**Background**
Greenhouse growers can't find enough people to pick cucumbers every day. They need a battery robot that runs on the heating-pipe rails between the rows, finds ripe fruit, cuts it off and lays it in a crate. We expect to build 30 a year. We are a small farm-machinery firm with an assembly hall. Local suppliers weld, cast, mould, extrude, machine, form sheet, print plastics, coat and make electronics.

**Goals**
- Cut stalks 450 to 1,100 mm above the rails, up to 750 mm either side of the path's middle.
- Handle fruit 25 to 45 mm thick, from 100 g; the hand is rated for 0.5 kg.
- Cut stalks of 4 to 6 mm, never main stems of 10 mm or more.
- Carry 200 N of fruit in the grower's crate, 580 x 350 x 200 mm.
- Work ten hours on a charge, at 24 V and 95 W on average.
- Pass a van door 1,200 mm high, made ready by one person without tools.

**Constraints**
- Rails: steel pipes of 31.8 or 48.6 mm, 600 mm between centres, sloping up to 3%, with lead-ins at the concrete headland. The robot changes rows there, with a worker at hand.
- At work, at most 750 mm wide and 1,250 mm long, arm aside.
- Mass 60 kg.
- Travel no faster than 0.2 m/s. It stops when it touches someone, and has emergency stops to ISO 13850 within reach at both ends.
- Withstands a person's push of 150 N near the top.
- Warm, damp air, with water dripping from above.
- Build cost of €15,000 or less.

## Design

**Two kinds of ground**

The robot lives on pipe rails but changes rows on concrete. Powered steering would serve only those few metres, so I leave it out. Grooved wheels drive and steer it along the row; on the headland it stands on four swivel castors and is pushed. The wheels' tyres then hang 8 mm clear and catch it if it rocks, which matters because the front castors are only 120 mm apart.

The wheel groove has a 22 mm flat floor and 45° flanks. Both pipe sizes rest on the floor, with about 4 mm of side play on the thin pipe and 1 mm on the thick one. The wheels are turned acetal on keyed aluminium hubs.

For travel I take 76 kg of robot and 20 kg of fruit, 942 N. A 3% slope asks 28 N and rolling, at 1.5%, another 14 N. The rear axle's rated 8.5 N m at the groove's 84 mm radius gives 101 N. A 60 W gearmotor with a brake drives it through a chain, 15 to 27 teeth. At 100°/s the robot moves 147 mm/s.

A welded frame of 25 x 25 x 2 steel tube weighs 1.44 kg/m and needs a fixture. Ribbed 28 mm aluminium pipe weighs about 0.54 kg/m, and at 30 robots a year it needs only a saw, a drill jig and bought clamp joints. I choose the pipe and close it with laser-cut 2 mm aluminium sheet. The floor is 6 mm, because it carries the front castors and takes threads.

**Height without a heavy shoulder**

An arm that rises by bending its joints has to hold its own weight. Stretched out, with estimated masses of 2.6 kg for the upper arm, 1.5 for the forearm, 0.6 for the hand and 0.5 for the load, that is about 23 N m at the shoulder. A compact hollow actuator is rated at 9 N m and peaks at 15. So a lift does the raising and the arm swings level, which leaves the weight to bearings. The shoulder then needs torque mainly to accelerate: 1.4 kg m² brought to 90°/s in 0.3 s takes 7.3 N m. The elbow needs far less, but the same actuator there saves a second type in stock and in software.

The links are 420 and 280 mm, and the hand adds 200 to its tips. The stalk sits 865 mm from the shoulder with the hand level.

The stalks span 650 mm of height. Tilting the hand lowers its mouth by up to 129 mm, so the lift needs at least 779; I give it 850. It raises about 7 kg, 69 N, against 180 N rated. A belt on a 16 mm pulley radius would ask 1.1 N m of the motor and drop the arm if it broke. A 12 x 10 ball screw asks 0.11 N m before losses, and a 100 W motor with a brake turns it directly. A wide rail with two blocks takes the arm's moment. A thin steel strip, held by magnets, covers the slot against drips.

Shoulder and elbow each have a crossed roller bearing, 35 x 60 x 10, clamped between actuator and beam. With the elbow bent square, the forearm twists the upper beam by about 6.5 N m. The beam is therefore milled with pockets, and a 3 mm lid closes them to a box. Outputs face down behind lip seals.

**One stalk, not the stem**

A servo rated at 2 N m tilts the hand; the hand's weight and the load ask about 1.3. A second one yaws it. A suction cup draws the fruit out of the leaves, two pads grip it, and scissors cut above. Scissors alone would drop the fruit, and the cup alone might lose it while the stalk is cut. Two fingers guard the blades with a throat of 8 mm: a 6 mm stalk enters, a 10 mm stem can't.

I allow 50 N on a stalk 31 mm from the blade's pivot. That is 1.55 N m, or 0.33 at the pinion after 4.75 to 1, against 0.45 rated. Gripping with 6 N a pad takes 0.23 N m from the same type of servo. Blades, jaws and pinions are hardened 420 stainless, since sap and water reach them.

The arm has seven different covers. Moulds at a guessed €5,000 each would add about €1,170 to each robot of the first year, so the covers and the hand's shells are printed in nylon powder. That also allows ducts, deep pockets and screw wells in one piece. Brackets are laser-cut or sawn, bearing blocks milled, hubs turned.

**A mast that lies down**

The lift makes the robot 1,520 mm high, too tall for the van. A telescoping lift would need a second guide and a longer cable path. I hinge the pipe mast at its foot instead, and two star knobs lock it.

A 150 N push at the top rung, 856 mm above the hinge, pulls on knobs 79 mm behind it. Without help from the gas springs that is 1.6 kN, which one M8 stud can take alone. So can the M5 screw that holds its plug, if of class A2-70: 1,625 N / 14.2 mm² is 114 MPa of shear, against some 260. At the hole for its lock angle's top screw, one mast pipe alone would see 150 x 793 / 770 mm³ = 154 MPa, below 6063-T6's yield of 170, and two share it.

Folded, the mast and arm weigh on the hinge with about 200 N m. The gas springs carry some 140, which leaves about 70 N at the top rung for one person. Starting the fold takes more, about 105 N there, against the springs' 90 N m upright. The crate comes off first.

**Power, lines and stopping**

Ten hours at 95 W is 950 Wh. A 25.2 V, 47.7 Ah pack holds 1,202 Wh, of which I count on 85%: 1,022 Wh, or 10.8 hours. It slides out through a hatch on the left.

The computer, the lift and travel drivers and the vacuum pump sit in a gasketed cabinet behind the mast. The arm's supply, camera leads and vacuum tube run through a cable chain to a loop under the shoulder. Supply, hand camera lead and tube, 4 mm each, pass the elbow's 16 mm bore.

Both bumpers ride on sprung plungers with 20 mm of stroke. Their switches open after 2 mm, drop the drive power and set the brakes. So do the stop buttons, front and rear.

The trolley is built first, from uprights to wheels and deck. The lift is aligned on the bench and bolted to the mast, which is then hinged on. Cabinet, carriage, arm and hand follow. The lift can be unbolted with the electrics in place.

**Against the brief**

- Height of cut: met, 392 to 1,113 mm above the rail at any tilt.
- Side reach: met at 865 mm with the hand level and 783 at 53° down. Beyond about 65° it falls short of 750, so the controller must tilt the hand less out there.
- Fruit: the jaws take 20 to 60 mm. But a 45 mm fruit centred between the pads leaves the 24 mm cup only about 10 mm, so a cup that squeezes by 14 mm, or a sliding mount, has to be worked out and thick fruit tested. Two pads at 6 N hold 0.5 kg with a friction of 0.41 or more; wet skin is to be tested.
- Stalk and stem: met by the 8 mm throat; the cutting force is to be tested.
- Crate: it fits. Full, it bends the two rack rails to about 8 MPa even if all its weight bears at mid-span; the 2 mm deck under their rear bar is still to be worked out. The rack rails are only 224 mm apart, so the arm must fill it from the middle outward. Fruit heaped at one end could still tip it off: 50 N in the last quarter lies 83 mm outside a rail and turns the crate with 4.2 N m, against 2.2 from its own weight. So a folded sheet rest on each side pipe stands 1 mm under each end and reaches 259 mm from the middle, beyond the heap's 205.
- Power and hours: not shown. At 95 W, 1,022 Wh passes 950 by only 8%, on my 85%, and a pack aged by a tenth gives 920. When to replace it, or a larger one, has to be settled; the real draw is to be tested.
- Rails and slope: both pipes fit and the torque suffices. Grip on wet pipe is to be tested.
- Width and length: met at work, 680 and 1,100 mm. Folded, the mast juts out in front and makes it 1,364 mm long.
- Van: met, under 800 mm folded with the lift at its top and the upper arm turned sideways. The folding effort is to be tested.
- Mass: missed. The parts add up to about 76 kg, much of the excess being battery, mast and 7 kg of ballast. Trimming them costs hours, strength or a steady stand, and the changes I call for in this list add weight, so I ask the buyer: may it stay this heavy, plus what they add?
- Speed: 147 mm/s as set, against 200. But 60 W at 101 N would be 0.6 m/s, so a limit that holds if the travel driver fails must be added. Stopping within the bumper's last 18 mm needs 0.6 m/s² even with no delay, so the delay has to be worked out and the stop tested.
- Stopping at a touch: missed in part. The bumpers span the full 680 mm, since at 556 the wheels would stand 62 mm outside them. But the arm has no touch switch. Arm and hand need pressure-sensitive strips in the same stop circuit, to be tested among leaves; where they lie and how their leads pass the elbow has to be worked out.
- Emergency stops: one at each end, but the front one sits only 198 mm above the floor, where a person must stoop for it, so easy reach is missed there. It must go up to hand height, at a spot still to be worked out that clears the arm and the folded mast. Conformity to ISO 13850 is to be tested.
- Push: the mast is strong enough, as above, but with an empty crate the robot probably tips, so I count this as missed. On the rails a rearward push acts 1.2 m up, 180 N m. To resist it, the robot's 746 N would have to lie 241 mm ahead of the rear axle, and the heavy mast stands right above that axle. The rear uprights bar the axle from moving back far enough, so shoes just above the rails, behind the rear wheels, must catch the robot with margin; their place, clear of the lead-ins, has to be worked out. So has the same push on the headland, where the robot stands on its castors. Sideways, the 677 N without ballast would give 203 N m on half the rail gauge, and the stretched arm takes 23 of it, which would leave nothing over the push. So a steel slab of 200 x 150 x 30 mm, 7 kg, is screwed to the front tray and adds some 20 N m, which is all the margin there is.
- Damp: covers and seals are in place; to be tested.
- Cost: not costed, so the parts must be priced against the €15,000 before release. Clamped pipe, printed covers and the repeated actuator serve it.

Two more margins are thin. The level hand's hood passes 2 mm under the forearm's cover, so no touch strip may go in that gap. And the lift's screw could whirl: with 0.94 m of its 10 mm core free, and both ends taken as hinged, it would do so near 1,370 rpm. At 250 mm/s it would turn at 1,500, so the controller holds the lift to 180 mm/s, 1,080 rpm.

The model that follows still lacks the speed limit, the touch strips, the higher front stop and the shoes that I call for under speed, touch, emergency stops and push. Each guards people, so I won't release it without all four.

design.py (build123d, millimetres) builds the pieces and their assembly, and ends with product, the parts list, where each made piece names the folder of its shop programs. Part 1 of 6:

FILE: design.py
"""Rail-running cucumber harvester: a pipe-frame trolley, a folding mast with a ball-screw lift, a level two-link arm and a hand that sucks, grips and cuts."""

import math
from functools import cache

from build123d import *


UP, DOWN, RIGHT, LEFT, BACK, FRONT = (0, 0, 1), (0, 0, -1), (1, 0, 0), (-1, 0, 0), (0, 1, 0), (0, -1, 0)
SIDES = (-1, 1)
PITCH = {2: 0.4, 2.5: 0.45, 3: 0.5, 4: 0.7, 5: 0.8, 6: 1, 8: 1.25}  # ISO 261 coarse threads
CLEAR = {2: 2.4, 2.5: 2.9, 3: 3.4, 4: 4.5, 5: 5.5, 6: 6.6, 8: 9}  # ISO 273 medium clearance holes
SINK = {2: 4.4, 2.5: 5, 3: 6.5, 4: 7.5, 5: 9.5}  # counterbores for socket screws
COUNTERSINK = {3: 6.8, 4: 9, 5: 11.3}  # for ISO 10642 heads
CLINCH = {4: (5.4, 7.9)}  # shank and body of self-clinching nuts
STANDOFF = {3: 4.2, 4: 7.1}
M3_SINK, M4_SINK, M5_SINK = 3.3, 4.5, 5.5  # depths that take a socket head
DOWEL, LEAD_IN, EAR_T = 4, 0.5, 3
DOWEL_SLOT = 5, DOWEL + 0.04  # length and width of the slot that takes the second dowel of a pair
GROMMETS = {  # hole, bore, flange, wall and height; they are slit to go round leads that have plugs, and drawn closed
    "Front grommet": (12, 7, 17, 2, 3),
    "Rear grommet": (12, 7, 17, 2, 3),
    "Deck grommet": (30, 20, 38, 2, 4),
    "Panel grommet": (50, 18, 62, 2, 6),
    "Cabinet grommet": (50, 18, 58, 1.5, 3),
    "Hood grommet": (14, 5, 18, 2, 2),
    "Box grommet": (10, 6, 13, 2.5, 2),
}

# Ribbed frame pipe and its clamp joints
PIPE, PIPE_CORE, PIPE_BORE = 28, 23.2, 20
RIB_W, RIB_T, RIB_NECK = 10, 1.6, 7
PIPE_R = PIPE / 2
JOINT_L, JOINT_W, JOINT_PLUG, JOINT_HOLE = 20, 24, 16, 18.5
REACH = PIPE_R + JOINT_L  # from a pipe's middle to the end of the pipe that butts on it
CAP_T = 2
SOFT_GRIP, PRESS = 0.6, 0.02  # interference of soft plugs, and of dowels and bearing rings

# Chassis
FRAME_X, END_Y, FOOT_Z, LOW_Z, TOP_Z = 138, 420, 62, 74, 214
DECK_Z, SKIN = TOP_Z + PIPE_R, 2
PANEL_SCREW_X = FRAME_X - JOINT_HOLE
OUTER_X, OUTER_Y, OUTER_Z = 244, 372, TOP_Z - REACH
DECK_SCREW_Y, FLOOR_SCREW_Y = 295, 215
FLOOR_Z, FLOOR_T, FLOOR_Y = LOW_Z + PIPE_R, 6, (-236, 280)
TRAY_LIP, TRAY_END, TRAY_SCREW_Y = (238, 277), 404, (310, 360)  # front and rear
BALLAST, BALLAST_Y, BALLAST_SCREW = (200, 150, 30), 320, (150, 100)  # on the front tray, under the axle
REAR_SCREW_Z = 330
GUSSET_X, GUSSET_W = 189, 16
CASTOR_X, CASTOR_Y, CASTOR_D, CASTOR_TRAIL, CASTOR_HOLES, CASTOR_T = 60, -178, 65, 24, 46, 2.5
BRAKE_CASTOR, CASTOR_ANGLE, CASTOR_ANGLE_T, CASTOR_ANGLE_L, CASTOR_BOLT_Z = (170, 478), (80, 50), 10, 84, (106, 126)  # the rear pair stands wide, where a foot reaches its pedals
CASTOR_Z = CASTOR_D / 2
DECK_GROMMET, ISOLATOR, DECK_END_X = (-70, 385), (0, 290), 97
BUTTON_HOLE = 22.3  # IEC 60947-5-1 mounting hole

# Wheels and axles
GAUGE, WIDTH, AXLE_Y, AXLE_Z, TYRE_W, TYRE_RIBS = 600, 680, (-250, 340), 106, 12, 72
TYRE_CLEAR = 8  # off the rails the castors carry the robot, and the braked tyres clear an uneven floor
TYRE_D = 2 * (AXLE_Z - TYRE_CLEAR)
WHEEL_W, FLANGE_D, GROOVE_D, GROOVE_W, TYRE_SEAT, TYRE_LIP = 71, 186, 168, 22, 180, 2  # the groove takes rails of 31.8 and 48.6
WHEEL_X, TYRE_AT = WIDTH / 2 - WHEEL_W, WHEEL_W - TYRE_LIP - TYRE_W
DISH_D, WEB = 148, (25, 39)
AXLE_D, AXLE_FIT, AXLE_L, AXLE_SEAT_L, AXLE_TAP = 20, 19.97, 636.5, 60, 18  # the end washers seat on the axle, and leave each hub 0.25 of play
KEY_W, KEY_L, KEYWAY, HUB_KEYWAY, KEY_X = 6, 32, 3.5, 2.8, (-294, 95, 294)  # DIN 6885 A
HUB_BOSS, HUB_FLANGE, HUB_FLANGE_T, HUB_PCD, WASHER_T, LOCK_WASHER_T, M6_WASHER_T = 34, 74, 10, 56, 4, 2, 1.6
HANGER_X, HANGER_T, HANGER_BOLTS, BEARING_HOLES, BEARING_T = OUTER_X + PIPE_R, 6, (35, 70), 71, 8
SET_SCREW_L, INSERT_SCREW_Z, INSERT_SCREW_ANGLES, SPROCKET_SCREW_Z = 6, 22, (0, 120), 13  # set screws
HANGER_BOLT_Y = [y - math.copysign(bolt, y) for y in AXLE_Y for bolt in HANGER_BOLTS]
HUB_L = WHEEL_X + WEB[1] + HUB_FLANGE_T - HANGER_X

# Travel drive: 30:1 gearmotor and a chain of 54 links, ISO 606 04C
LINK_PITCH, LINK_BUSH, LINK_H, LINK_GAP, LINK_T, DRIVE_SPAN, TEETH = 6.35, 3.3, 6, 3.2, 1.5, 104.1, (15, 27)
SPROCKET_X, SPROCKET_T, SPROCKET_L, SPROCKET_HUBS = 84, 2.8, 22, (23, 38)
MOTOR_X, MOTOR_Z, MOTOR_PCD, MOTOR_FRAME, BRACKET_T = 70, 142, 58, 70, 3
MOTOR_SHAFT, MOTOR_KEY, MOTOR_KEY_Z = 12, (4, 22, 2.5), 25  # DIN 6885 A: width, length and depth in the shaft
DRIVE_ANGLE = 180 - math.degrees(math.asin((MOTOR_Z - AXLE_Z) / DRIVE_SPAN))
MOTOR_Y = AXLE_Y[1] + DRIVE_SPAN * math.cos(math.radians(DRIVE_ANGLE))
BRACKET_SCREWS = [(34, -22), (34, 22)]

# Battery bay
BATTERY, BATTERY_AT = (236, 240, 70), (-18, 0)  # it slides out between the left wheels, under the side pipe
FLOOR_WINDOW, FLOOR_WINDOW_X = (94, 210), 55  # two lighten the floor, and the battery covers both
BATTERY_RAIL_L, BATTERY_RAIL, BATTERY_RAIL_SCREW = 200, 20, (80, 12)
DOCK_X, DOCK_HOLES = BATTERY_AT[0] + BATTERY[0] / 2, 64
HATCH, HATCH_Y, HATCH_Z, HATCH_SCREWS = (246, 76), (BATTERY_AT[1], 180), 130, 266  # left for the battery, right for the drive and the fuse
HATCH_PAD, FUSE_AT, FUSE_HOLES, FUSE_H = (100, 14, 6), (96, 162), 54, 22
JUNCTION_AT, JUNCTION_HOLES, JUNCTION_PORTS, DOCK_LEAD_IN = (-20, 170), 130, [14 * k - 49 for k in range(8)], 2

# Rail sensors: each looks at the right rail, over 100 beyond the nearer axle
SENSOR, SENSOR_HOLES, SENSOR_EYE, SENSOR_LEAD = (20, 31, 11), 25.4, 14, (60, 112)
SENSOR_AT = [(134, -374, 109), (192, END_Y + PIPE_R + SKIN + CASTOR_ANGLE_T, 119)]
SENSOR_ANGLE, SENSOR_ANGLE_T, SENSOR_ANGLE_L, SENSOR_ANGLE_SCREWS = (40, 20), 3, 38, (12, 22)
TRACK_D = 31.8
SENSOR_DIP = [math.degrees(math.atan2(z - AXLE_Z + (GROOVE_D + TRACK_D) / 2, GAUGE / 2 - x)) for x, _, z in SENSOR_AT]

# Bumpers and front stop button
LENGTH, BUMPER_Z, BUMPER_L, PLUNGER_X, BUMPER_STROKE = 1100, 150, WIDTH - 2 * CAP_T, 101, 20  # with their caps, the bumpers cover the wheels
BUMPER_Y = LENGTH / 2 - PIPE_R
PIVOT, PIVOT_PIN, PIVOT_PLAY, PIVOT_SLOT, TONGUE = 30, (6, 30), 0.1, 2, (16, 10)  # the bar swings on a pin in each plunger, and one pin has a slot
PLUNGER_D, SHANK_D, PLUNGER_HEAD, FORK_PIN, PLUNGER_TAP = 25, 29, (32, 22), 10, 18
COLLAR_D, COLLAR_L, COLLAR_START = 38, 34, 5
GUIDE_BAR, GUIDE_Y, GUIDE_SCREW, GUIDE_KEY = 45, (-13, 33), 15, 2
GUIDE_X = FRAME_X - PIPE_R - PLUNGER_X + GUIDE_KEY - GUIDE_BAR, FRAME_X - PIPE_R - PLUNGER_X + GUIDE_KEY
BUSH_D, BUSH_L, BUSH_FLANGE, SPRING_SEAT = 28, 11.5, (35, 1.5), 3.5
PLUNGER_Y = END_Y - BUMPER_Y + PIVOT - FORK_PIN  # its tip, from the upright's axis inward
PLUNGER_L, SPRING_Y = GUIDE_Y[1] + BUSH_FLANGE[1] - PLUNGER_Y, GUIDE_Y[0] + SPRING_SEAT - BUSH_FLANGE[1]
SWITCH_Y, SWITCH_THREAD, SWITCH_IN, SWITCH_TIP = 8, (12, 1), 5, 4
NOTCH, NOTCH_R, NOTCH_FLANK = 2, 4, 30  # the switch opens 0.8 up the flank, after 2 of the stroke
SPRING_D, SPRING_WIRE, SPRING_COILS, SPRING_FREE = 36, 2.5, 5, 58
SPRING_L = SPRING_Y - PLUNGER_Y - COLLAR_START - COLLAR_L
WINDOW, WINDOW_X = (49, 42), 105.5
STOP_BOX, STOP_Z, STOP_EARS, STOP_EAR_Z, STOP_LEAD = (68, 46, 40), 198, 90, -7, (-73, 175)
STOP_CHEEK, STOP_LID_SCREW = 7, 24

# Crate and its rack
CRATE, CRATE_WALL, CRATE_RIM, CRATE_BAND, CRATE_RIBS, CRATE_NOSE = (580, 350, 196), 2.5, 14, 26, (64, 193), 15
RACK_TILT, RACK_FRONT, RACK_X, RACK_TUBE, RACK_L = 5, (-470, 282.5), 112, 20, 330
RACK_BAR_H, RACK_FOOT_X, RACK_FOOT_D, RACK_FOOT_H, RACK_DECK_SCREW, RACK_SINK, RACK_ACCESS = 25, 46, 22, 20, 18, 7, 10.5
RACK_BAR_Y = (-END_Y, -END_Y + RACK_FOOT_H / math.tan(math.radians(RACK_TILT)))
RACK_BOLTS = [(y - RACK_FRONT[0]) / math.cos(math.radians(RACK_TILT)) + RACK_TUBE / 2 * math.tan(math.radians(RACK_TILT)) for y in RACK_BAR_Y]
RACK_BOLT_Z = RACK_FRONT[1] - RACK_BOLTS[0] * math.sin(math.radians(RACK_TILT)) - RACK_TUBE / 2 * math.cos(math.radians(RACK_TILT)) - (DECK_Z + SKIN + RACK_FOOT_H)
REST_Y, REST_SCREW_Y, REST_W = -135, 112, 296
CRATE_REST, CRATE_REST_Y, CRATE_REST_GAP = (30, 44, 32), -280, 1  # width, span and screws; the gap lets the crate sit on its rails
CRATE_REST_SCREW_Y = [CRATE_REST_Y + s * CRATE_REST[2] for s in SIDES]
LIP_T, LIP_AHEAD, LIP_H, LIP_PLUG, LIP_SCREW = 6, 13, 6, 24, 12
CRATE_PANEL = 12, 0.6

# Folding mast
MAST_Y, POST_TOP, MAST_Z = 368, 356, (360, 1235)
PANEL_Y, PANEL_W, PANEL_FOOT = MAST_Y - PIPE_R - SKIN, 280, 378
RUNG_Z = (467, 700, 918, 1221)
FOLD_Y, FOLD_Z, FOLD_D, FOLD_LEAF, FOLD_X = 341, 365, 20, 5, (76, 116, 159)
FOLD_SCREWS_LOW, FOLD_SCREWS_HIGH = [(127, 342), (149, 342)], [(86, 389), (106, 389)]
POST_SCREW_Z, POST_PLATE_T, POST_H, CORNER_SCREW_Z = (272, 322), 6, 106, 242
POST_Y = PANEL_Y + POST_PLATE_T + PIPE_R
TIE_Z, TIE_T, TIE_SCREW_Z = (232, 352), 6, ((297, 340), (262, 290))  # into the post, and into the rear upright
BEAM_Z, BEAM_H, BEAM_T, BEAM_BOLTS = 358, 50, 25, (370, 397)
STAY_TIP, STAY_TOP = (370, 303), (440, 546)  # two gas springs give 90 N m upright and 140 N m folded, against the mast's 200
STAY_L, STAY_STROKE, STAY_D, STAY_ROD, STAY_EYE, STAY_BODY, STAY_PIN = 255, 100, 22, 10, (20, 10), (16, 138), 10
LEVER_T, SHIM_T, LEVER_BOLT_Z, STAY_BOLT_Z, M8_WASHER_T = 6, 1.5, 438, (244, 306), 1.6
LEVER_X = FRAME_X - PIPE_R - SHIM_T - LEVER_T
LOCK_ANGLE, LOCK_T, LOCK_SCREWS, LOCK_THREAD = (50, 80), 10, (384, 412, 428), 25
LOCK_PLUG, LOCK_PLUG_SUNK, LOCK_TAP, LOCK_BORE = (20.3, 36), 2, 14, 20.5
KNOB_TURN = 360 * LOCK_THREAD / PITCH[8]
PLUGS, PLUG_HOLE = [(s * 83, z) for s in SIDES for z in (729, 896)], 13
GROMMET, GROMMET_HOLE = (98, 851), GROMMETS["Panel grommet"][0]
FILTER, FILTER_D, CLIP_Z = (112, 600), 33, 800
TIE_SLOTS = [(124, 977 + 13 * k) for k in (-1, 0, 1)]
ANTENNA_X, ANTENNA_Y, ANTENNA_L = 104, 415, 168

# Lift; its pieces lie about the ball screw's axis
LIFT_W, LIFT_BACK, LIFT_FRONT, LIFT_Z, LIFT_L, HEIGHT, STROKE = 74, 37, -17, 505, 990, 1520, 850
SCREW_Y = PANEL_Y - LIFT_BACK
LIFT_SLOT, LIFT_WALL, LIFT_BASE, LIFT_MOUNT_X = 26, 4, 7, 27
LIFT_DOWELS, LIFT_DOWEL_OUT, MAGNET, MAGNET_X, DATUM = [(s * 24.5, 32.5) for s in SIDES], 7, (3, 1.1), 16, (2, 1.5)
PORTS = [(s * 31.5, y) for s in SIDES for y in (-10.5, 32)]
RAIL, RAIL_L, RAIL_PITCH, RAIL_ROWS, RAIL_HOLES = (42, 9.5), 984, 40, 23, 25  # wide miniature rail, size 15
RAIL_Z = [LIFT_L / 2 + (k - (RAIL_HOLES - 1) / 2) * RAIL_PITCH for k in range(RAIL_HOLES)]
RAIL_THREADS, RAIL_SCREWS = ([(s * RAIL_ROWS / 2, z) for z in RAIL_Z[::step] for s in SIDES] for step in (1, 3))
BLOCK, BLOCK_FACE, BLOCK_Z, BLOCK_HOLES, BLOCK_PLAY = (60, 12.6, 55), 14, (-24, 32), (45, 20), 0.2
SCREW_D, SCREW_LEAD, NUT_D, NUT_L, NUT_FLANGE, NUT_HOLES = 12, 10, 24, 35, 8, 32  # ball screw 12 x 10
SLIDER_Z, SLIDER_BASE, SLIDER_CORE, SLIDER_NECK, SLIDER_GROOVE = (-57, 65), 6, 41, 23, (-18, -12)
TABLE_W, TABLE_L, TABLE_Y, TABLE_SCREWS = 56, 102, -26, [(s * 23.75, z) for s in SIDES for z in (-46, 4, 32)]
STRIP_W, STRIP_T, STRIP_SCREW_X, STRIP_SCREW_Z, STRIP_CLAMP, HEAD_CLAMP = 36, 0.15, (10, 5), (491, 1510), (62, 14, 6), (46, 15)
STRIP_WAY, HUMP_Y, GLIDE_T, RAMP_L, RAMP_T, RAMP_SCREW = 40, -22, 0.3, 24, 8.6, (23.5, 58)  # the strip leaves the body only inside the slider
FOOT_H, FOOT_FRONT, FOOT_STEP, FOOT_SCREW_X, FOOT_SINK, FOOT_SEAT, FOOT_BEARING_Z, END_GRIP = 47, -23, 25, 17.5, 8, 20, (4, 12), 21
HEAD_JOURNAL = 8.005  # ground to k5 for the 608 bearing
HEAD_H, HEAD_SEAT, HOUSING_FLOOR = HEIGHT - LIFT_Z - LIFT_L, (8, 11), 12
HOUSING_W, HOUSING_H, HOUSING_SCREWS, HOUSING_SPIGOT = 60, 69, [(s * 24, t * 15) for s in SIDES for t in SIDES], 4
MOTOR_PILOT, MOTOR_HOLES, MOTOR_FLANGE, MOTOR_STACK = 36, 50, 7, (27, 62, 17)  # frame size 60: motor, brake, encoder
FOOT_BLOCK_Z = LIFT_Z - FOOT_H
LIFT_MOTOR_Z = FOOT_BLOCK_Z - HOUSING_H
COUPLING_Z = LIFT_MOTOR_Z + 47.5
BUFFER_H, BUFFERS = 5, [(-20, -6), (20, -6)]
CARRIAGE_Z = 940
LIFT_LOW = LIFT_Z + BUFFER_H + NUT_FLANGE - SLIDER_Z[0] - CARRIAGE_Z

# Cable chain
CHAIN_X, CHAIN_Y, CHAIN_H, CHAIN_W, CHAIN_PITCH = (52, 149), 324, 24, 36, 30
CHAIN_PIN_Z, CHAIN_BEND_Z, CHAIN_END_L, CHAIN_END_T, CHAIN_SCREWS = (940, 1000), 1210, 44, 6, (10, 36)
ANCHOR_SCREW_Z = (950, 990)
LINE_CLIP, LINE_CLIP_D, LINE_CLIP_EAR = (268, 822), (13, 17), 14  # keeps the lines off the lift when the arm works the left row

# Arm; heights count from the underside of the upper arm's beam
ARM_Z, SHOULDER_Y, UPPER_L, FORE_L = 886, 222, 420, 280
AHEAD, SHOULDER_POSE, ELBOW_POSE, WRIST_POSE, TILT_POSE = -90, 8.5, 113, -31.5, 53
SHOULDER_RANGE, ELBOW_RANGE, WRIST_RANGE, TILT_RANGE = (-108, 100), (-155, 155), (-150, 150), (0, 90)
PLATE_T, PLATE_Z, EAR_SCREW_Z = 10, (-104, 65), (-94, -76)
SHELF_R, SHELF_T, HEEL_T, HEEL_Z, HEEL_X, HEEL_SCREW_Z, HEEL_DOWEL_Z = 33, 14, 14, -50, 18, (-21, -43), -32
SHELF_BACK = SCREW_Y + TABLE_Y - PLATE_T - SHOULDER_Y
ROLLER, SEAL, NIP = (35, 60, 10), (42, 52, 4), 0.1  # crossed roller bearing, lip seal, and the gap that lets the actuator clamp both rings
ROLLER_Z = SEAL[2] + NIP
ACTUATOR_D, ACTUATOR_H, ACTUATOR_PCD, ACTUATOR_FLANGE, OUTPUT_PCD, OUTPUT_PILOT, CABLE_BORE = 76, 48, 68, 6, 27, 20, 16
BRAKE_D, BRAKE_H = 56, 14  # power-off brake on the rotor, 0.6 N m, which is 21 N m at the joint
JOINT_HUB_D, JOINT_HUB_PCD, JOINT_HUB_TOP, JOINT_HUB_SEAT, HUB_RECESS = 56, 47, -2, -4, 2
SHOULDER_HUB_Z, ELBOW_HUB_Z, STOP_PIN, STOP_R, STOP_ROOT, STOP_PIN_Z, STOP_PIN_IN = -16, -37, 5, 35, 19.5, -8, 12
STOP_PAST, STOP_SIDES = 10, (0, 180)  # less their own width, the pins meet 2 degrees past each limit; the beam's pins face its middle
BEAM_R, BEAM_W, ARM_BEAM_T, BEAM_FLOOR, BEAM_POCKETS, CONE_U = 39, 66, 16, 3, [(46, 150), (156, 262), (268, 374)], 62
LID_U, LID_T, LID_SCREWS, CABLE_HOLE = (42, 378), 3, [(56 + 51 * k, s * 28) for k in range(7) for s in SIDES], 26
COVER_WALL, COVER_FOOT, COVER_SPLIT, COVER_HOLE, SEAM = 2.5, -3, 222, 78, 0.2
GUTTER, GUTTER_WALL = (10, 3.2), 1.2
SERVICE, SERVICE_AT = (16, 34), (20, 52)
REAR_COVER = (43, 95, 21, 117)  # half width, shoulder height, half width and height of the crown
FRONT_COVER, FRONT_COVER_TIP = (39, 87, 18, 112), (39, 69, 18, 112)
TAIL_U, TAIL_Z, BARREL_R, NOSE_U, CONE_Z, EYE_D, EYE_U, EYE_Z = 8, (17, 94), 44, 4, -34, 14, 90, -13
REAR_COVER_SCREWS, FRONT_COVER_SCREWS = (70, 195), (245, 365)
FORE_Z, FORE_TIP, FORE_TIP_W, FORE_BEAM_Z, BUMP_Z = (-50, -5), 36, 66, (-49, -35), 0  # the hood of the level hand swings under the cover's skirt
FORE_SCREWS, BARREL_SCREW_Z = (70, 235), -18
FORE_WINDOW, FORE_POCKET, POCKET_FLOOR, HAND_BOARD_U, DRAIN_U = (56, 116), (122, 232), 7, 172, 222
BELLY_TOP, BELLY_FOOT, BELLY_Z, BELLY_SEAT, BELLY_SCREWS = (-31, 157, 62), (40, 137, 40), -105, 4, [(50, 20), (119, 20)]
BELLY_NOTCH_Z = -80  # below it the screws' wells open through the flank, which is 1.6 thick there
HAND_BOARD, HAND_BOARD_HOLES = (84, 36), [(s * 38, t * 14) for s in SIDES for t in SIDES]

# Wrist
SERVO, SERVO_NOSE, SERVO_HOLES, HORN_D, HORN_T, HORN_PCD = (46.5, 28.5, 34), 11.25, (-32, 11), 23, 2, 13
WRIST_BEARING, WRIST_SEAT_Z, WRIST_NECK, WRIST_RING = (20, 32, 7), -46, 23.5, 1.5
TILT_U, TILT_Z, YOKE_T, YOKE_U, CHEEK_T, YOKE_GRIP = 12, -80, 5.5, (-26, 14), 4, 12
YOKE_Z = TILT_Z + SERVO[1] / 2 + 0.25

# Hand, about the tilt axis: x toward the fruit, z up when it is level
HAND_W, HAND_DECK, HAND_TIP, MOUTH, FORK_R, FORK_T, FORK_SINK, STAND_T = 49, (-26, -18), 188, 16, 13, 5.5, 1.5, 8
THROAT, THROAT_U = 8, (170, 174)  # passes a stalk of 4 to 6, and not the main stem
BOX_U, BOX_Z, BOX_WALL, BOX_FRONT, BOX_SCREWS = (34, 120), -60.5, 2.5, 9, [(u, s * 18.5) for u in (39, 115) for s in SIDES]
CHIN_U, CHIN_Z, LEDGE, TAIL_SLOT, SERVO_RIB = 68, -68, (128, 18, -37), 29, 6
HOOD_U, HOOD_TOP, HOOD_WALL, CAMERA, CAMERA_U, CAMERA_Z, CAMERA_HOLES = (34, 100), 28, 2, (23, 42, 42), 74, 4, 20
HOOD_SCREW, HOOD_GROMMET, BOX_GROMMET, PLUG_WINDOW = (70, -10), (50, -7), (51, 16), (14, 8)
MICRO, MICRO_NOSE, MICRO_HOLES, MICRO_HORN, MICRO_PCD, MICRO_PILOT = (34, 20, 23), 9.5, [(u, s * 7) for u in (-21, 7) for s in SIDES], (16, 3), 11, 5
MODULE, GEAR_TEETH, TAIL_TEETH, SECTOR_TEETH, SECTOR_COUNT, LASH, PINION_T = 1.25, 16, 32, 76, 6, 0.3, 6
BLADE_U, BLADE_T, BLADE_L, BLADE_W, BLADE_EDGE, BLADE_LAP, BLADE_BEVEL, BLADE_TAIL = 122, 1.5, 48, 9, 14, 0.8, 25, 30
BLADE_SWING, BLADE_DRAW, BLADE_SUNK, BLADE_PIVOT, WAVE_GAP, M4_WASHER_T = 22.5, 13.5, 1, (5, 10), 0.7, 0.8  # open, each blade's tip lies under one finger
CUTTER_U, CUTTER_RATIO = BLADE_U - MODULE * (GEAR_TEETH + SECTOR_TEETH) / 2, SECTOR_TEETH / GEAR_TEETH
JAW_U, JAW_T, JAW_FOLD, JAW_BEND, JAW_EYE, JAW_BOSS = 115, 3, (12, 26), 4.5, 12, 2.4
JAW_SWING = (-7, 28)  # squeezes a fruit of 20, and opens to 60
GRIP_U, GRIP_RATIO = JAW_U - MODULE * (GEAR_TEETH + TAIL_TEETH) / 2, TAIL_TEETH / GEAR_TEETH  # the servo's 0.45 N m is 11 N on each pad
JAW_V, JAW_Z = MODULE * GEAR_TEETH / 2, CHIN_Z - JAW_BOSS - 0.1
PAD_U, PAD_Z, PAD_D, PAD_T, CUP_D, CUP_L, CUP_NECK = 153, -62, 26, 9, 18, 24, 4  # cup and pads meet the fruit below its shoulder
DUCT, DUCT_V, DUCT_Z, NIPPLE, NIPPLE_BORE, CARTRIDGE, CARTRIDGE_U = 4, -11, -46, 5.2, 2.5, (8, 11), 97
FRUIT_D, FRUIT_L, FRUIT_HANG, FRUIT_SHOULDER = 26, 185, 26, 12

# Cabinet behind the mast, seen from behind
CABINET_W, CABINET_Z, CABINET_D, CABINET_T, DOOR_LIP, PAN_GAP = 270, (560, 1236), 114, 1.5, 24, 0.2
CABINET_Y, DOOR_GAP = MAST_Y + PIPE_R, 1.5
DOOR_W = CABINET_W + 2 * (CABINET_T + DOOR_GAP)
GASKET, GASKET_GAP = (8, 3), 2
DOOR_FACE = CABINET_D + GASKET_GAP + CABINET_T
VENT, VENT_Z, CORNER_SEAL = (120, 40), (620, 1195), 6
BOARD_PLATE, BOARD_PLATE_T, PLATE_STAND = (244, 590, 1200), 4, 12
PLATE_SCREWS, ACCESS_D = [(s * 112, z) for s in SIDES for z in (604, 920, 1186)], 11
PILLAR_L = DOOR_FACE - CABINET_T - PLATE_STAND - BOARD_PLATE_T
GLAND_X, GLAND_D = (-84, -60, -36, 36, 60, 84), 50
SCREEN, SCREEN_Z, SCREEN_HOLES, REAR_STOP_Z = (184, 114), 1090, (198, 90), 935
RESET_AT, RELEASE_AT = (50, 1000), (-50, 1000)
MAIN_BOARD, MAIN_BOARD_AT, BOARD_T, BOARD_STAND, BOARD_HOLE = (110, 80), (-52, 985), 1.6, 8, 3.2
MAIN_BOARD_HOLES = [(k * 51, s * 36) for k in (-1, 0, 1) for s in SIDES]
UNITS = {  # place, width, height and depth
    "Computer": ((-50, 1125), 110, 110, 48),
    "Router": ((62, 1125), 80, 100, 30),
    "Converter": ((34, 985), 46, 80, 28),
    "Regulator": ((84, 985), 46, 80, 28),
    "Safety relay": ((92, 850), 23, 95, 56),
    "Contactor": ((21, 850), 30, 70, 54),
    "Fuse block": ((-22, 850), 45, 95, 32),
    "Lift driver": ((-88, 715), 45, 100, 52),
    "Valve": ((-50, 725), 24, 54, 30),
    "Pump": ((0, 710), 40, 100, 46),
    "Travel driver": ((88, 715), 45, 100, 46),
}
UNIT_EAR, CONTACTOR_PITCH = 7, 36
MAIN_PLUGS = {"logic": (36, -31), "drives": (-36, -31), "pump": (-12, -32), "valve": (12, -32), "arm": (-34, 31), "bus": (-12, 32), "link": (13, 32), "safety": (34, 32)}
HAND_PLUGS = {"in": (-36, 0), "tilt": (-22, -9), "hand": (-22, 9), "wrist": (36, 0)}
PLUG_H = 9


def at(point, z=UP, x=None):
    return Location(Plane(point, x_dir=x, z_dir=z))


def about(size, middle=0):
    return middle - size / 2, middle + size / 2


def polar(r, angle):
    return r * math.cos(math.radians(angle)), r * math.sin(math.radians(angle))


def ring(pcd, count, z, start=0):
    return [(*polar(pcd / 2, start + 360 * k / count), z) for k in range(count)]


def grid(dx, dy, middle=(0, 0)):
    return [(middle[0] + s * dx / 2, middle[1] + t * dy / 2) for s in SIDES for t in SIDES]


def lifted(spots, z):
    return [(x, y, z) for x, y in spots]


def block(xs, ys, zs, r=0, plane=Plane.XY, mode=Mode.ADD):
    """A box between limits on a plane, its upright edges rounded by r."""
    with BuildSketch(plane.offset(zs[0])) as outline:
        with Locations((sum(xs) / 2, sum(ys) / 2)):
            Rectangle(abs(xs[1] - xs[0]), abs(ys[1] - ys[0]))
        if r:
            fillet(outline.vertices(), r)
    extrude(outline.sketch, zs[1] - zs[0], dir=plane.z_dir, mode=mode)


def prism(points, zs, r=0, plane=Plane.XY, mode=Mode.ADD):
    """A polygon extruded between two heights, its corners rounded by r."""
    with BuildSketch(plane.offset(zs[0])) as outline:
        Polygon(*points, align=None)
        if r:
            fillet(outline.vertices(), r)
    extrude(outline.sketch, zs[1] - zs[0], dir=plane.z_dir, mode=mode)


def turned(profile, mode=Mode.ADD):
    """Revolves (diameter, z) corners about z."""
    with BuildSketch(Plane.XZ) as section:
        Polygon(*[(d / 2, z) for d, z in profile], align=None)
    revolve(section.sketch, Axis.Z, mode=mode)


def bosses(d, spots, way, length, mode=Mode.ADD):
    with Locations(*[at(spot, way) for spot in spots]):
        Cylinder(d / 2, length, align=(Align.CENTER, Align.CENTER, Align.MIN), mode=mode)


def holes(d, spots, way, depth):
    bosses(d, spots, way, depth, Mode.SUBTRACT)


def tapped(d, spots, way, depth):
    """Blind threads, with three pitches of drilled hole below them."""
    holes(d, spots, way, depth)
    holes(round(d - PITCH[d], 2), spots, way, depth + 3 * PITCH[d])


def sunk(d, spots, way, sink, depth):
    """Counterbored holes for socket screws."""
    holes(CLEAR[d], spots, way, depth)
    holes(SINK[d], spots, way, sink)


def mouths(d, spots, way, size=LEAD_IN):
    """Lead-in chamfers at the mouths of bores."""
    with Locations(*[at(spot, way) for spot in spots]):
        Cone(d / 2 + size, d / 2, size, align=(Align.CENTER, Align.CENTER, Align.MIN), mode=Mode.SUBTRACT)


def countersunk(d, spots, way, depth):
    holes(CLEAR[d], spots, way, depth)
    mouths(CLEAR[d], spots, way, (COUNTERSINK[d] - CLEAR[d]) / 2)


def dowel_seats(spots, way, depth):
    """For two dowels in a row along x: the hole locates the piece, and the slot keeps it from turning."""
    holes(DOWEL, spots[:1], way, depth)
    with BuildSketch(Plane(spots[1], x_dir=RIGHT, z_dir=way)) as slot:
        SlotOverall(*DOWEL_SLOT)
    extrude(slot.sketch, depth, dir=way, mode=Mode.SUBTRACT)


def pierce(d, spots):
    """Round holes in the open sketch."""
    with Locations(*spots):
        Circle(d / 2, mode=Mode.SUBTRACT)


def window(size, spots, r):
    with Locations(*spots):
        RectangleRounded(*size, r, mode=Mode.SUBTRACT)


def blank(xs, ys, r):
    with Locations((sum(xs) / 2, sum(ys) / 2)):
        RectangleRounded(xs[1] - xs[0], ys[1] - ys[0], r)


def folded(middle, t, zs, plane=Plane.XY, inside=None):
    """A strip of sheet along its middle line, bent with an inside radius of one thickness unless another is given."""
    with BuildSketch(plane.offset(zs[0])) as section:
        with BuildLine():
            FilletPolyline(*middle, radius=(inside or t) + t / 2)
        trace(line_width=t)
    extrude(section.sketch, zs[1] - zs[0], dir=plane.z_dir)


def pan(w, h, depth, t):
    """A sheet with four walls folded up, the corners relieved."""
    block(about(w - 4 * t), about(h - 4 * t), (0, t))
    for plane, span, run in ((Plane.XZ, w, h), (Plane.YZ, h, w)):
        for s in SIDES:
            folded([(s * (span / 2 - 3 * t), t / 2), (s * (span - t) / 2, t / 2), (s * (span - t) / 2, depth)], t, about(run - 4 * t), plane)
            block((s * (span / 2 - t), s * span / 2), (3 * t, depth), about(run - 2 * (t + PAN_GAP)), plane=plane)


# ---- Frame


def pipe(start, end):
    """A length of the ribbed pipe along z."""
    with BuildSketch(Plane.XY.offset(start)) as section:
        Circle(PIPE_CORE / 2)
        for turn in (0, 90):
            Rectangle(PIPE - RIB_T, RIB_NECK, rotation=turn)
        with PolarLocations(PIPE_R - RIB_T / 2, 4):
            RectangleRounded(RIB_T, RIB_W, 0.5)
        Circle(PIPE_BORE / 2, mode=Mode.SUBTRACT)
    extrude(section.sketch, end - start)


def rib_holes(d, side, stations, depth=PIPE_R):
    """Holes into the rib on one side of a pipe: through one wall, or through both with a depth of PIPE."""
    holes(d, [Vector(side) * PIPE_R + Vector(0, 0, z) for z in stations], -Vector(side), depth)


def make_front_upright():
    with BuildPart() as part:
        pipe(0, DECK_Z - FOOT_Z)
        rib_holes(CLEAR[5], RIGHT, [BUMPER_Z + s * GUIDE_SCREW - FOOT_Z for s in SIDES], PIPE)
        rib_holes(4, RIGHT, [OUTER_Z - FOOT_Z])
    return part.part


def make_rear_upright():
    with BuildPart() as part:
        pipe(0, POST_TOP - FOOT_Z)
        rib_holes(CLEAR[5], RIGHT, [BUMPER_Z + s * GUIDE_SCREW - FOOT_Z for s in SIDES], PIPE)
        rib_holes(4, RIGHT, [OUTER_Z - FOOT_Z])
        rib_holes(5, RIGHT, [z - FOOT_Z for z in TIE_SCREW_Z[1]])
        rib_holes(CLEAR[5], BACK, [REAR_SCREW_Z - FOOT_Z], PIPE)
        rib_holes(6.2, BACK, [z - FOOT_Z for z in CASTOR_BOLT_Z + STAY_BOLT_Z], PIPE)
        holes(LOCK_BORE, [(0, 0, POST_TOP - FOOT_Z)], DOWN, LOCK_PLUG_SUNK + LOCK_PLUG[1])  # the lock plug stands on its step
    return part.part


def make_top_pipe():
    with BuildPart() as part:
        pipe(*about(2 * (END_Y - REACH)))
        rib_holes(4, BACK, [s * y for s in SIDES for y in (REST_SCREW_Y, DECK_SCREW_Y)])
        rib_holes(4, LEFT, [-DECK_SCREW_Y, DECK_SCREW_Y])
    return part.part


def make_bottom_pipe():
    with BuildPart() as part:
        pipe(*about(2 * (END_Y - REACH)))
        rib_holes(4, BACK, [-FLOOR_SCREW_Y, FLOOR_SCREW_Y])
        rib_holes(4, FRONT, [s * y for s in SIDES for y in TRAY_SCREW_Y])
        rib_holes(4, LEFT, [-DECK_SCREW_Y, DECK_SCREW_Y])
    return part.part


def make_cross_pipe():
    """The upper one takes the deck's end screws; the lower two lie with the holes down, and drain."""
    with BuildPart() as part:
        pipe(*about(2 * (FRAME_X - REACH)))
        rib_holes(4, BACK, [-DECK_END_X, DECK_END_X])
    return part.part


def make_rack_pipe():
    with BuildPart() as part:
        pipe(*about(2 * (FRAME_X - REACH)))
        rib_holes(4, BACK, [s * RACK_FOOT_X + k * RACK_DECK_SCREW for s in SIDES for k in (-1, 0, 1)])
    return part.part


def make_outrigger():
    with BuildPart() as part:
        pipe(*about(2 * HANGER_X))
        rib_holes(4, LEFT, [-GUSSET_X, GUSSET_X])
    return part.part


def make_side_pipe():
    with BuildPart() as part:
        pipe(*about(2 * (OUTER_Y - REACH)))
        rib_holes(6.2, RIGHT, HANGER_BOLT_Y, PIPE)
        rib_holes(4, BACK, CRATE_REST_SCREW_Y)
    return part.part


def make_post():
    with BuildPart() as part:
        pipe(0, POST_H)
        rib_holes(5, FRONT, [z - TOP_Z - REACH for z in POST_SCREW_Z])
        for side in (LEFT, RIGHT):
            rib_holes(5, side, [z - TOP_Z - REACH for z in TIE_SCREW_Z[0]])
    return part.part


def make_bumper():
    with BuildPart() as part:
        pipe(*about(BUMPER_L))
    return part.part


def jaw(plane):
    """The claw of a joint, round the rib of a pipe that runs along the plane's normal."""
    block(about(15), (PIPE_R - 2.7, PIPE_R), about(JOINT_W), plane=plane)
    block(about(RIB_W), (PIPE_R - RIB_T, PIPE_R), about(JOINT_W), plane=plane, mode=Mode.SUBTRACT)
    block(about(RIB_NECK), (0, PIPE_R), about(JOINT_W), plane=plane, mode=Mode.SUBTRACT)


def make_pipe_joint():
    """A screw closes the claw on a rib and spreads the plug in the butting pipe; it is drawn as one with the body."""
    with BuildPart() as part:
        block(about(JOINT_W), about(PIPE), (PIPE_R, REACH), 6)
        jaw(Plane.YZ)
        turned([(0, REACH), (PIPE_BORE - 0.06, REACH), (PIPE_BORE - 0.06, REACH + JOINT_PLUG - 1), (PIPE_BORE - 2, REACH + JOINT_PLUG), (0, REACH + JOINT_PLUG)])
        holes(4, [(0, -PIPE_R, JOINT_HOLE)], BACK, PIPE)
        holes(9, [(0, -PIPE_R, REACH - 6.5)], BACK, 1)
        prism([(x, z + REACH - 6.5) for x, z, _ in ring(4.6, 6, 0)], (PIPE_R - 4, PIPE_R), plane=Plane.XZ, mode=Mode.SUBTRACT)
    return part.part


def make_cross_joint():
    with BuildPart() as part:
        block(about(JOINT_W), about(JOINT_W), (PIPE_R, REACH - PIPE_R), 2)
        jaw(Plane.YZ)
        jaw(Plane((0, 0, REACH), x_dir=RIGHT, z_dir=BACK))
    return part.part


def make_pivot_joint():
    """A claw with a flat tongue; its screw is drawn as one with the body."""
    width, thick = TONGUE
    with BuildPart() as part:
        block(about(JOINT_W), about(PIPE), (PIPE_R, PIPE_R + 4), 6)
        jaw(Plane.YZ)
        block(about(width), about(thick), (PIPE_R, PIVOT))
        bosses(width, [(0, -thick / 2, PIVOT)], BACK, thick)
        holes(PIVOT_PIN[0] - PRESS, [(0, -thick / 2, PIVOT)], BACK, thick)
    return part.part


def make_pipe_cap():
    with BuildPart() as part:
        turned([(0, CAP_T), (PIPE - 2, CAP_T), (PIPE, CAP_T - 1), (PIPE, 0), (PIPE_BORE, 0), (PIPE_BORE + SOFT_GRIP, -2), (PIPE_BORE + SOFT_GRIP, -7), (PIPE_BORE - 2, -9), (PIPE_BORE - 4, -9), (PIPE_BORE - 4, 0), (0, 0)])
    return part.part


def make_lock_plug():
    """From the top of a rear upright. The knob draws it up against its cross screw, and so clamps the lock angle on the pipe's end."""
    (d, length), top = LOCK_PLUG, -LOCK_PLUG_SUNK
    with BuildPart() as part:
        turned([(0, top), (d - 1, top), (d, top - LEAD_IN), (d, top - length + 0.1), (d - 0.2, top - length), (0, top - length)])
        tapped(8, [(0, 0, top)], DOWN, LOCK_TAP)
        holes(5, [(0, d / 2, REAR_SCREW_Z - POST_TOP)], FRONT, d)
    return part.part


def make_gusset():
    """About the upright's axis."""
    x, y = PIPE_R + SKIN / 2, END_Y - OUTER_Y - PIPE_R - SKIN / 2
    with BuildPart() as part:
        folded([(x, -10), (x, 11), (x + y - 11, y), (GUSSET_X - FRAME_X + 10, y)], SKIN, about(GUSSET_W))
        holes(CLEAR[4], [(PIPE_R, 0, 0)], RIGHT, SKIN)
        holes(CLEAR[4], [(GUSSET_X - FRAME_X, y - SKIN / 2, 0)], BACK, SKIN)
    return part.part


# ---- Panels of the trolley

END_SCREWS = [(s * PANEL_SCREW_X, z) for s in SIDES for z in (LOW_Z, TOP_Z)]
PLUG_SCREWS = [(s * FRAME_X, REAR_SCREW_Z) for s in SIDES]
SIDE_SCREWS = [(s * DECK_SCREW_Y, z) for s in SIDES for z in (LOW_Z, TOP_Z)]
DECK_SCREWS = grid(2 * FRAME_X, 2 * DECK_SCREW_Y) + [(s * RACK_FOOT_X + t * RACK_DECK_SCREW, -END_Y) for s in SIDES for t in SIDES]
DECK_END_SCREWS = [(s * DECK_END_X, END_Y) for s in SIDES]
RACK_SCREWS = [(s * RACK_FOOT_X, y) for y in RACK_BAR_Y for s in SIDES]
REST_SCREWS = [(s * FRAME_X, -REST_SCREW_Y) for s in SIDES]
FLOOR_SCREWS = grid(2 * FRAME_X, 2 * FLOOR_SCREW_Y)
TRAY_SCREWS = [(s * FRAME_X, y) for s in SIDES for y in TRAY_SCREW_Y]
BALLAST_SCREWS = grid(*BALLAST_SCREW, (0, BALLAST_Y))
CASTORS = [(s * x, y) for x, y in ((CASTOR_X, CASTOR_Y), BRAKE_CASTOR) for s in SIDES]
CASTOR_SCREWS = [grid(CASTOR_HOLES, CASTOR_HOLES, middle) for middle in CASTORS]
MOTOR_FOOT_SCREWS = [(MOTOR_X + x, MOTOR_Y + y) for x, y in BRACKET_SCREWS]
BATTERY_RAIL_SCREWS = grid(2 * BATTERY_RAIL_SCREW[0], BATTERY[1] + 1 + 2 * BATTERY_RAIL_SCREW[1], BATTERY_AT)
DOCK_SCREWS = [(DOCK_X + 12, BATTERY_AT[1] + s * DOCK_HOLES / 2) for s in SIDES]
JUNCTION_SCREWS = [(JUNCTION_AT[0] + s * JUNCTION_HOLES / 2, JUNCTION_AT[1]) for s in SIDES]
FUSE_SCREWS = [(FUSE_AT[0], FUSE_AT[1] + s * FUSE_HOLES / 2) for s in SIDES]
HATCH_NUTS = [[(y + s * HATCH_SCREWS / 2, HATCH_Z) for s in SIDES] for y in HATCH_Y]
STOP_NUTS = [(s * STOP_EARS / 2, STOP_Z + STOP_EAR_Z) for s in SIDES]
CASTOR_BOLTS, STAY_BOLTS = ([(s * FRAME_X, z) for s in SIDES for z in zs] for zs in (CASTOR_BOLT_Z, STAY_BOLT_Z))
SENSOR_SCREWS = [[(x + dx, z + dz) for dx, dz in (polar(SENSOR_HOLES / 2, s * 90 - dip) for s in SIDES)] for (x, _, z), dip in zip(SENSOR_AT, SENSOR_DIP)]
SENSOR_PANEL_SCREWS = [(SENSOR_AT[0][1] + SENSOR_ANGLE_SCREWS[0], SENSOR_AT[0][2] + s * SENSOR_ANGLE_SCREWS[1] / 2) for s in SIDES]


def make_front_plate():
    with BuildPart() as part:
        with BuildSketch():
            blank((1 - FRAME_X, FRAME_X - 1), (FOOT_Z + 3, DECK_Z), 3)
            window(WINDOW, [(s * WINDOW_X, BUMPER_Z) for s in SIDES], 3)
            pierce(CLEAR[4], END_SCREWS)
            pierce(CLINCH[4][0], STOP_NUTS)
            pierce(GROMMETS["Front grommet"][0], [STOP_LEAD])
        extrude(amount=SKIN)
    return part.part


def make_rear_plate():
    with BuildPart() as part:
        with BuildSketch():
            blank(about(2 * FRAME_X + PIPE), (FOOT_Z + 3, POST_TOP), 3)
            window(WINDOW, [(s * WINDOW_X, BUMPER_Z) for s in SIDES], 3)
            pierce(CLEAR[4], END_SCREWS)
            pierce(CLEAR[5], PLUG_SCREWS)
            pierce(CLEAR[6], CASTOR_BOLTS + STAY_BOLTS)
            pierce(GROMMETS["Rear grommet"][0], [(-SENSOR_LEAD[0], SENSOR_LEAD[1])])
        extrude(amount=SKIN)
    return part.part


def side_panel(side):
    with BuildPart() as part:
        with BuildSketch():
            blank(about(2 * END_Y - PIPE - 4), (FOOT_Z + 3, DECK_Z), 3)
            pierce(PIPE + 4, [(s * OUTER_Y, OUTER_Z) for s in SIDES])
            pierce(AXLE_D + 4, [(y, AXLE_Z) for y in AXLE_Y])
            pierce(CLEAR[4], SIDE_SCREWS)
            window(HATCH, [(HATCH_Y[side], HATCH_Z)], 2)
            pierce(CLINCH[4][0], HATCH_NUTS[side])
            if side:
                x, y, z = SENSOR_AT[0]
                pierce(SENSOR_EYE, [(y - SENSOR[2] / 2, z - (FRAME_X + PIPE_R - x) * math.tan(math.radians(SENSOR_DIP[0])))])
                pierce(CLEAR[4], SENSOR_PANEL_SCREWS)
        extrude(amount=SKIN)
    return part.part


def make_left_panel():
    return side_panel(0)


def make_right_panel():
    return side_panel(1)


def make_hatch():
    with BuildPart() as part:
        with BuildSketch():
            RectangleRounded(HATCH_SCREWS + 20, HATCH[1] + 12, 6)
            pierce(CLEAR[4], [(s * HATCH_SCREWS / 2, 0) for s in SIDES])
        extrude(amount=SKIN)
    return part.part


def make_deck():
    with BuildPart() as part:
        with BuildSketch():
            blank(about(2 * FRAME_X + PIPE + 2 * SKIN), about(2 * END_Y + PIPE), 3)
            with Locations(*[(s * (FRAME_X + 20), END_Y + 10) for s in SIDES]):
                RectangleRounded(PIPE + 44, 2 * (END_Y + 10 - PANEL_Y - POST_PLATE_T + 1), 1, mode=Mode.SUBTRACT)  # room for the posts and rear uprights
            pierce(CLEAR[4], DECK_SCREWS + DECK_END_SCREWS + REST_SCREWS + RACK_SCREWS)
            pierce(BUTTON_HOLE, [ISOLATOR])
            pierce(GROMMETS["Deck grommet"][0], [DECK_GROMMET])
        extrude(amount=SKIN)
    return part.part

def make_floor():
    with BuildPart() as part:
        with BuildSketch():
            blank(about(2 * FRAME_X + PIPE - 4), FLOOR_Y, 4)
            pierce(CLEAR[4], FLOOR_SCREWS)
            pierce(5, CASTOR_SCREWS[0] + CASTOR_SCREWS[1] + MOTOR_FOOT_SCREWS)
            pierce(4, BATTERY_RAIL_SCREWS + DOCK_SCREWS + JUNCTION_SCREWS + FUSE_SCREWS)
            window(FLOOR_WINDOW, [(BATTERY_AT[0] + s * FLOOR_WINDOW_X, BATTERY_AT[1]) for s in SIDES], 12)
        extrude(amount=FLOOR_T)
    return part.part


def tray(lip):
    """Closes the underside beyond the floor; from the underside of the bottom pipes."""
    with BuildPart() as part:
        folded([(lip, PIPE - 2), (lip, -SKIN / 2), (TRAY_END, -SKIN / 2)], SKIN, about(2 * (FRAME_X - PIPE_R - 2)), Plane.YZ)
        block(about(2 * FRAME_X + 16), (lip + 15, TRAY_END), (-SKIN, 0), 4)
        holes(CLEAR[4], lifted(TRAY_SCREWS, 0), DOWN, SKIN)
    return part.part


def make_front_tray():
    with BuildPart() as part:
        add(tray(TRAY_LIP[0]))
        holes(CLEAR[5], lifted(BALLAST_SCREWS, 0), DOWN, SKIN)
    return part.part


def make_ballast():
    """Steadies the robot against a push; it lies on the front tray."""
    length, width, height = BALLAST
    with BuildPart() as part:
        block(about(length), about(width, BALLAST_Y), (0, height))
        tapped(5, lifted(BALLAST_SCREWS, 0), UP, 10)
    return part.part


def make_rear_tray():
    return tray(TRAY_LIP[1])


# ---- Running gear


def make_hanger():
    """About the axle, x toward the middle of the trolley."""
    top = OUTER_Z - AXLE_Z
    with BuildPart() as part:
        prism([(-48, -14), (-20, -32), (20, -32), (48, -14), (84, top - PIPE_R), (84, top + PIPE_R), (18, top + PIPE_R), (-12, 45), (-48, 14)], (0, HANGER_T), 6)
        holes(HUB_BOSS + 4, [(0, 0, 0)], UP, HANGER_T)
        holes(CLEAR[8], [(s * BEARING_HOLES / 2, 0, 0) for s in SIDES], UP, HANGER_T)
        holes(CLEAR[6], [(x, top, 0) for x in HANGER_BOLTS], UP, HANGER_T)
    return part.part


def make_flange_bearing():
    with BuildPart() as part:
        with BuildSketch():
            Circle(27.5)
            with Locations(*[(s * BEARING_HOLES / 2, 0) for s in SIDES]):
                Circle(9.5)
            for s in SIDES:
                Polygon((0, 27.5 * s), (-14, 23.6 * s), (-40.3, 8.2 * s), (-40.3, 0), (40.3, 0), (40.3, 8.2 * s), (14, 23.6 * s), align=None)
        extrude(amount=BEARING_T)
        turned([(0, BEARING_T), (52, BEARING_T), (48, 16), (0, 16)])
        holes(28.2, [(0, 0, 0)], UP, 18)
        holes(HUB_BOSS + 4, [(0, 0, 0)], UP, 1)
        holes(10, [(s * BEARING_HOLES / 2, 0, 0) for s in SIDES], UP, BEARING_T)
    return part.part


def make_bearing_insert():
    with BuildPart() as part:
        turned([(AXLE_D, 0), (28, 0), (28, 18.2), (32, 18.2), (32, 26), (AXLE_D, 26)])
        for angle in INSERT_SCREW_ANGLES:
            holes(4, [(0, 0, INSERT_SCREW_Z)], (*polar(1, angle), 0), 16)
    return part.part


def keyway(z, mode, shaft=AXLE_D, key=(KEY_W, KEY_L, KEYWAY)):
    """A parallel key, or its seat, on the +y side of a shaft."""
    width, length, depth = key
    with BuildSketch(Plane((0, shaft / 2 - depth, z), x_dir=UP, z_dir=BACK)) as slot:
        SlotOverall(length, width)
    extrude(slot.sketch, width, mode=mode)


def make_axle():
    half, seat = AXLE_L / 2, AXLE_L / 2 - AXLE_SEAT_L
    with BuildPart() as part:
        end = [(AXLE_D, seat), (AXLE_FIT, seat + LEAD_IN), (AXLE_FIT, half - 1), (AXLE_FIT - 2, half), (0, half)]
        turned(end + [(d, -z) for d, z in reversed(end)])
        for s in SIDES:
            tapped(8, [(0, 0, s * half)], (0, 0, -s), AXLE_TAP)
        for x in KEY_X:
            keyway(x, Mode.SUBTRACT)
    return part.part


def make_key():
    with BuildPart() as part:
        keyway(0, Mode.ADD)
    return part.part


def make_wheel():
    """From its inner face outward."""
    middle, flank = GAUGE / 2 - WHEEL_X, (FLANGE_D - GROOVE_D) / 2
    (a, b), lip = about(GROOVE_W, middle), TYRE_SEAT + 2 * TYRE_LIP
    with BuildPart() as part:
        turned([(HUB_BOSS, WEB[0]), (DISH_D, WEB[0]), (DISH_D, 2), (DISH_D + 4, 0), (FLANGE_D - 4, 0), (FLANGE_D, 2), (FLANGE_D, a - flank), (GROOVE_D, a), (GROOVE_D, b), (FLANGE_D, b + flank),
                (FLANGE_D, TYRE_AT - 0.4), (TYRE_SEAT, TYRE_AT - 0.4), (TYRE_SEAT, WHEEL_W - TYRE_LIP), (lip, WHEEL_W - TYRE_LIP), (lip, WHEEL_W - 1), (lip - 2, WHEEL_W),
                (DISH_D + 4, WHEEL_W), (DISH_D, WHEEL_W - 2), (DISH_D, WEB[1]), (HUB_BOSS + 2, WEB[1]), (HUB_BOSS, WEB[1] - 1)])
        holes(CLEAR[6], ring(HUB_PCD, 4, WEB[0], 45), UP, WEB[1] - WEB[0])
    return part.part


def make_tyre():
    """Runs outside the rail, and steadies the robot when it stands on its castors."""
    with BuildPart() as part:
        with BuildSketch():
            Circle(TYRE_D / 2)
            with PolarLocations(TYRE_D / 2, TYRE_RIBS, 180 / TYRE_RIBS):
                Circle(1.8, mode=Mode.SUBTRACT)
            Circle(TYRE_SEAT / 2 - SOFT_GRIP, mode=Mode.SUBTRACT)  # stretched over the wheel's lip
        extrude(amount=TYRE_W)
    return part.part


def make_wheel_hub():
    boss, seat = HUB_BOSS - 0.05, HUB_L - HUB_FLANGE_T
    with BuildPart() as part:
        turned([(AXLE_D + 1, 0), (27, 0), (boss, 3.5), (boss, seat), (HUB_FLANGE - 1, seat), (HUB_FLANGE, seat + LEAD_IN), (HUB_FLANGE, HUB_L - LEAD_IN), (HUB_FLANGE - 1, HUB_L), (AXLE_D, HUB_L), (AXLE_D, LEAD_IN)])
        block(about(KEY_W), (0, AXLE_D / 2 + HUB_KEYWAY), (0, HUB_L), mode=Mode.SUBTRACT)
        holes(6, ring(HUB_PCD, 4, seat, 45), UP, HUB_FLANGE_T)
    return part.part


def make_castor_plate():
    with BuildPart() as part:
        block(about(60), about(60), (-CASTOR_T, 0), 6)
        turned([(0, -CASTOR_T), (40, -CASTOR_T), (44, -5), (44, -10.3), (12, -10.3), (12, -13.7), (18, -13.7), (18, -15), (0, -15)])
        holes(CLEAR[5], lifted(grid(CASTOR_HOLES, CASTOR_HOLES), 0), DOWN, CASTOR_T)
    return part.part


def make_castor_fork():
    axle = CASTOR_Z - FLOOR_Z
    with BuildPart() as part:
        turned([(12.2, -10.5), (44, -10.5), (44, -13.5), (12.2, -13.5)])
        for s in SIDES:
            prism([(16, -13), (-16, -13), (-CASTOR_TRAIL - 9, axle - 7), (-CASTOR_TRAIL + 6, axle - 9)], (s * 11, s * 13.5), 1, Plane.YZ)
        bosses(8, [(-16, -CASTOR_TRAIL, axle)], RIGHT, 32)
    return part.part


def make_brake_fork():
    """Its pedal locks wheel and swivel; it is drawn released and as one with the fork."""
    with BuildPart() as part:
        add(make_castor_fork())
        folded([(15, -14), (26, -14), (32, -34), (50, -34)], 2, about(22), Plane.YZ)
    return part.part


def castor_bracket(side):
    """Behind the rear plate, from its heel."""
    (long, high), xs = CASTOR_ANGLE, sorted(side * x for x in (FRAME_X - PIPE_R, FRAME_X - PIPE_R + CASTOR_ANGLE_L))
    block(xs, (0, long), (0, CASTOR_ANGLE_T))
    block(xs, (0, CASTOR_ANGLE_T), (0, high))
    holes(CLEAR[6], [(side * FRAME_X, 0, z - FLOOR_Z) for z in CASTOR_BOLT_Z], BACK, CASTOR_ANGLE_T)
    holes(5, lifted(grid(CASTOR_HOLES, CASTOR_HOLES, (side * BRAKE_CASTOR[0], BRAKE_CASTOR[1] - END_Y - PIPE_R - SKIN)), 0), UP, CASTOR_ANGLE_T)


def make_left_castor_bracket():
    with BuildPart() as part:
        castor_bracket(-1)
    return part.part


def make_right_castor_bracket():
    with BuildPart() as part:
        castor_bracket(1)
        holes(3, [(x, 0, z - FLOOR_Z) for x, z in SENSOR_SCREWS[1]], BACK, CASTOR_ANGLE_T)
    return part.part


def make_castor_wheel():
    with BuildPart() as part:
        turned([(8.1, -10.8), (16, -10.8), (16, -6), (48, -6), (50, -10), (CASTOR_D - 5, -10), (CASTOR_D, -7), (CASTOR_D, 7), (CASTOR_D - 5, 10), (50, 10), (48, 6), (16, 6), (16, 10.8), (8.1, 10.8)])
    return part.part


# ---- Travel drive and battery


def make_gearmotor():
    """Gear head, motor, brake and Hall board, behind the mounting face."""
    with BuildPart() as part:
        block(about(MOTOR_FRAME), about(MOTOR_FRAME), (-52, 0), 8)
        turned([(0, -52), (66, -52), (66, -112), (58, -112), (58, -150), (52, -156), (0, -156)])
        bosses(30, [(0, 0, 0)], UP, 2)
        block(about(22), (28, 42), (-104, -80), 2)
        holes(MOTOR_SHAFT + 0.2, [(0, 0, 2)], DOWN, 22)
        holes(5, ring(MOTOR_PCD, 4, 0, 45), DOWN, 12)
    return part.part


def make_gearmotor_shaft():
    with BuildPart() as part:
        turned([(0, -19.9), (MOTOR_SHAFT, -19.9), (MOTOR_SHAFT, 39.5), (MOTOR_SHAFT - 1, 40), (0, 40)])
        keyway(MOTOR_KEY_Z, Mode.SUBTRACT, MOTOR_SHAFT, MOTOR_KEY)
    return part.part


def make_motor_key():
    with BuildPart() as part:
        keyway(MOTOR_KEY_Z, Mode.ADD, MOTOR_SHAFT, MOTOR_KEY)
    return part.part


def make_motor_bracket():
    """About the motor's axis; the slots take up the chain's slack."""
    foot = FLOOR_Z + FLOOR_T - MOTOR_Z
    with BuildPart() as part:
        folded([(BRACKET_T / 2, 38), (BRACKET_T / 2, foot + BRACKET_T / 2), (46, foot + BRACKET_T / 2)], BRACKET_T, about(MOTOR_FRAME), Plane.XZ)
        holes(30.2, [(0, 0, 0)], RIGHT, BRACKET_T)
        holes(CLEAR[5], [(0, y, z) for y, z, _ in ring(MOTOR_PCD, 4, 0, 45)], RIGHT, BRACKET_T)
        with BuildSketch(Plane.XY.offset(foot)):
            with Locations(*BRACKET_SCREWS):
                SlotCenterToCenter(6, CLEAR[5], rotation=90)
        extrude(amount=BRACKET_T, mode=Mode.SUBTRACT)
    return part.part


def pitch_r(teeth):
    return LINK_PITCH / 2 / math.sin(math.pi / teeth)
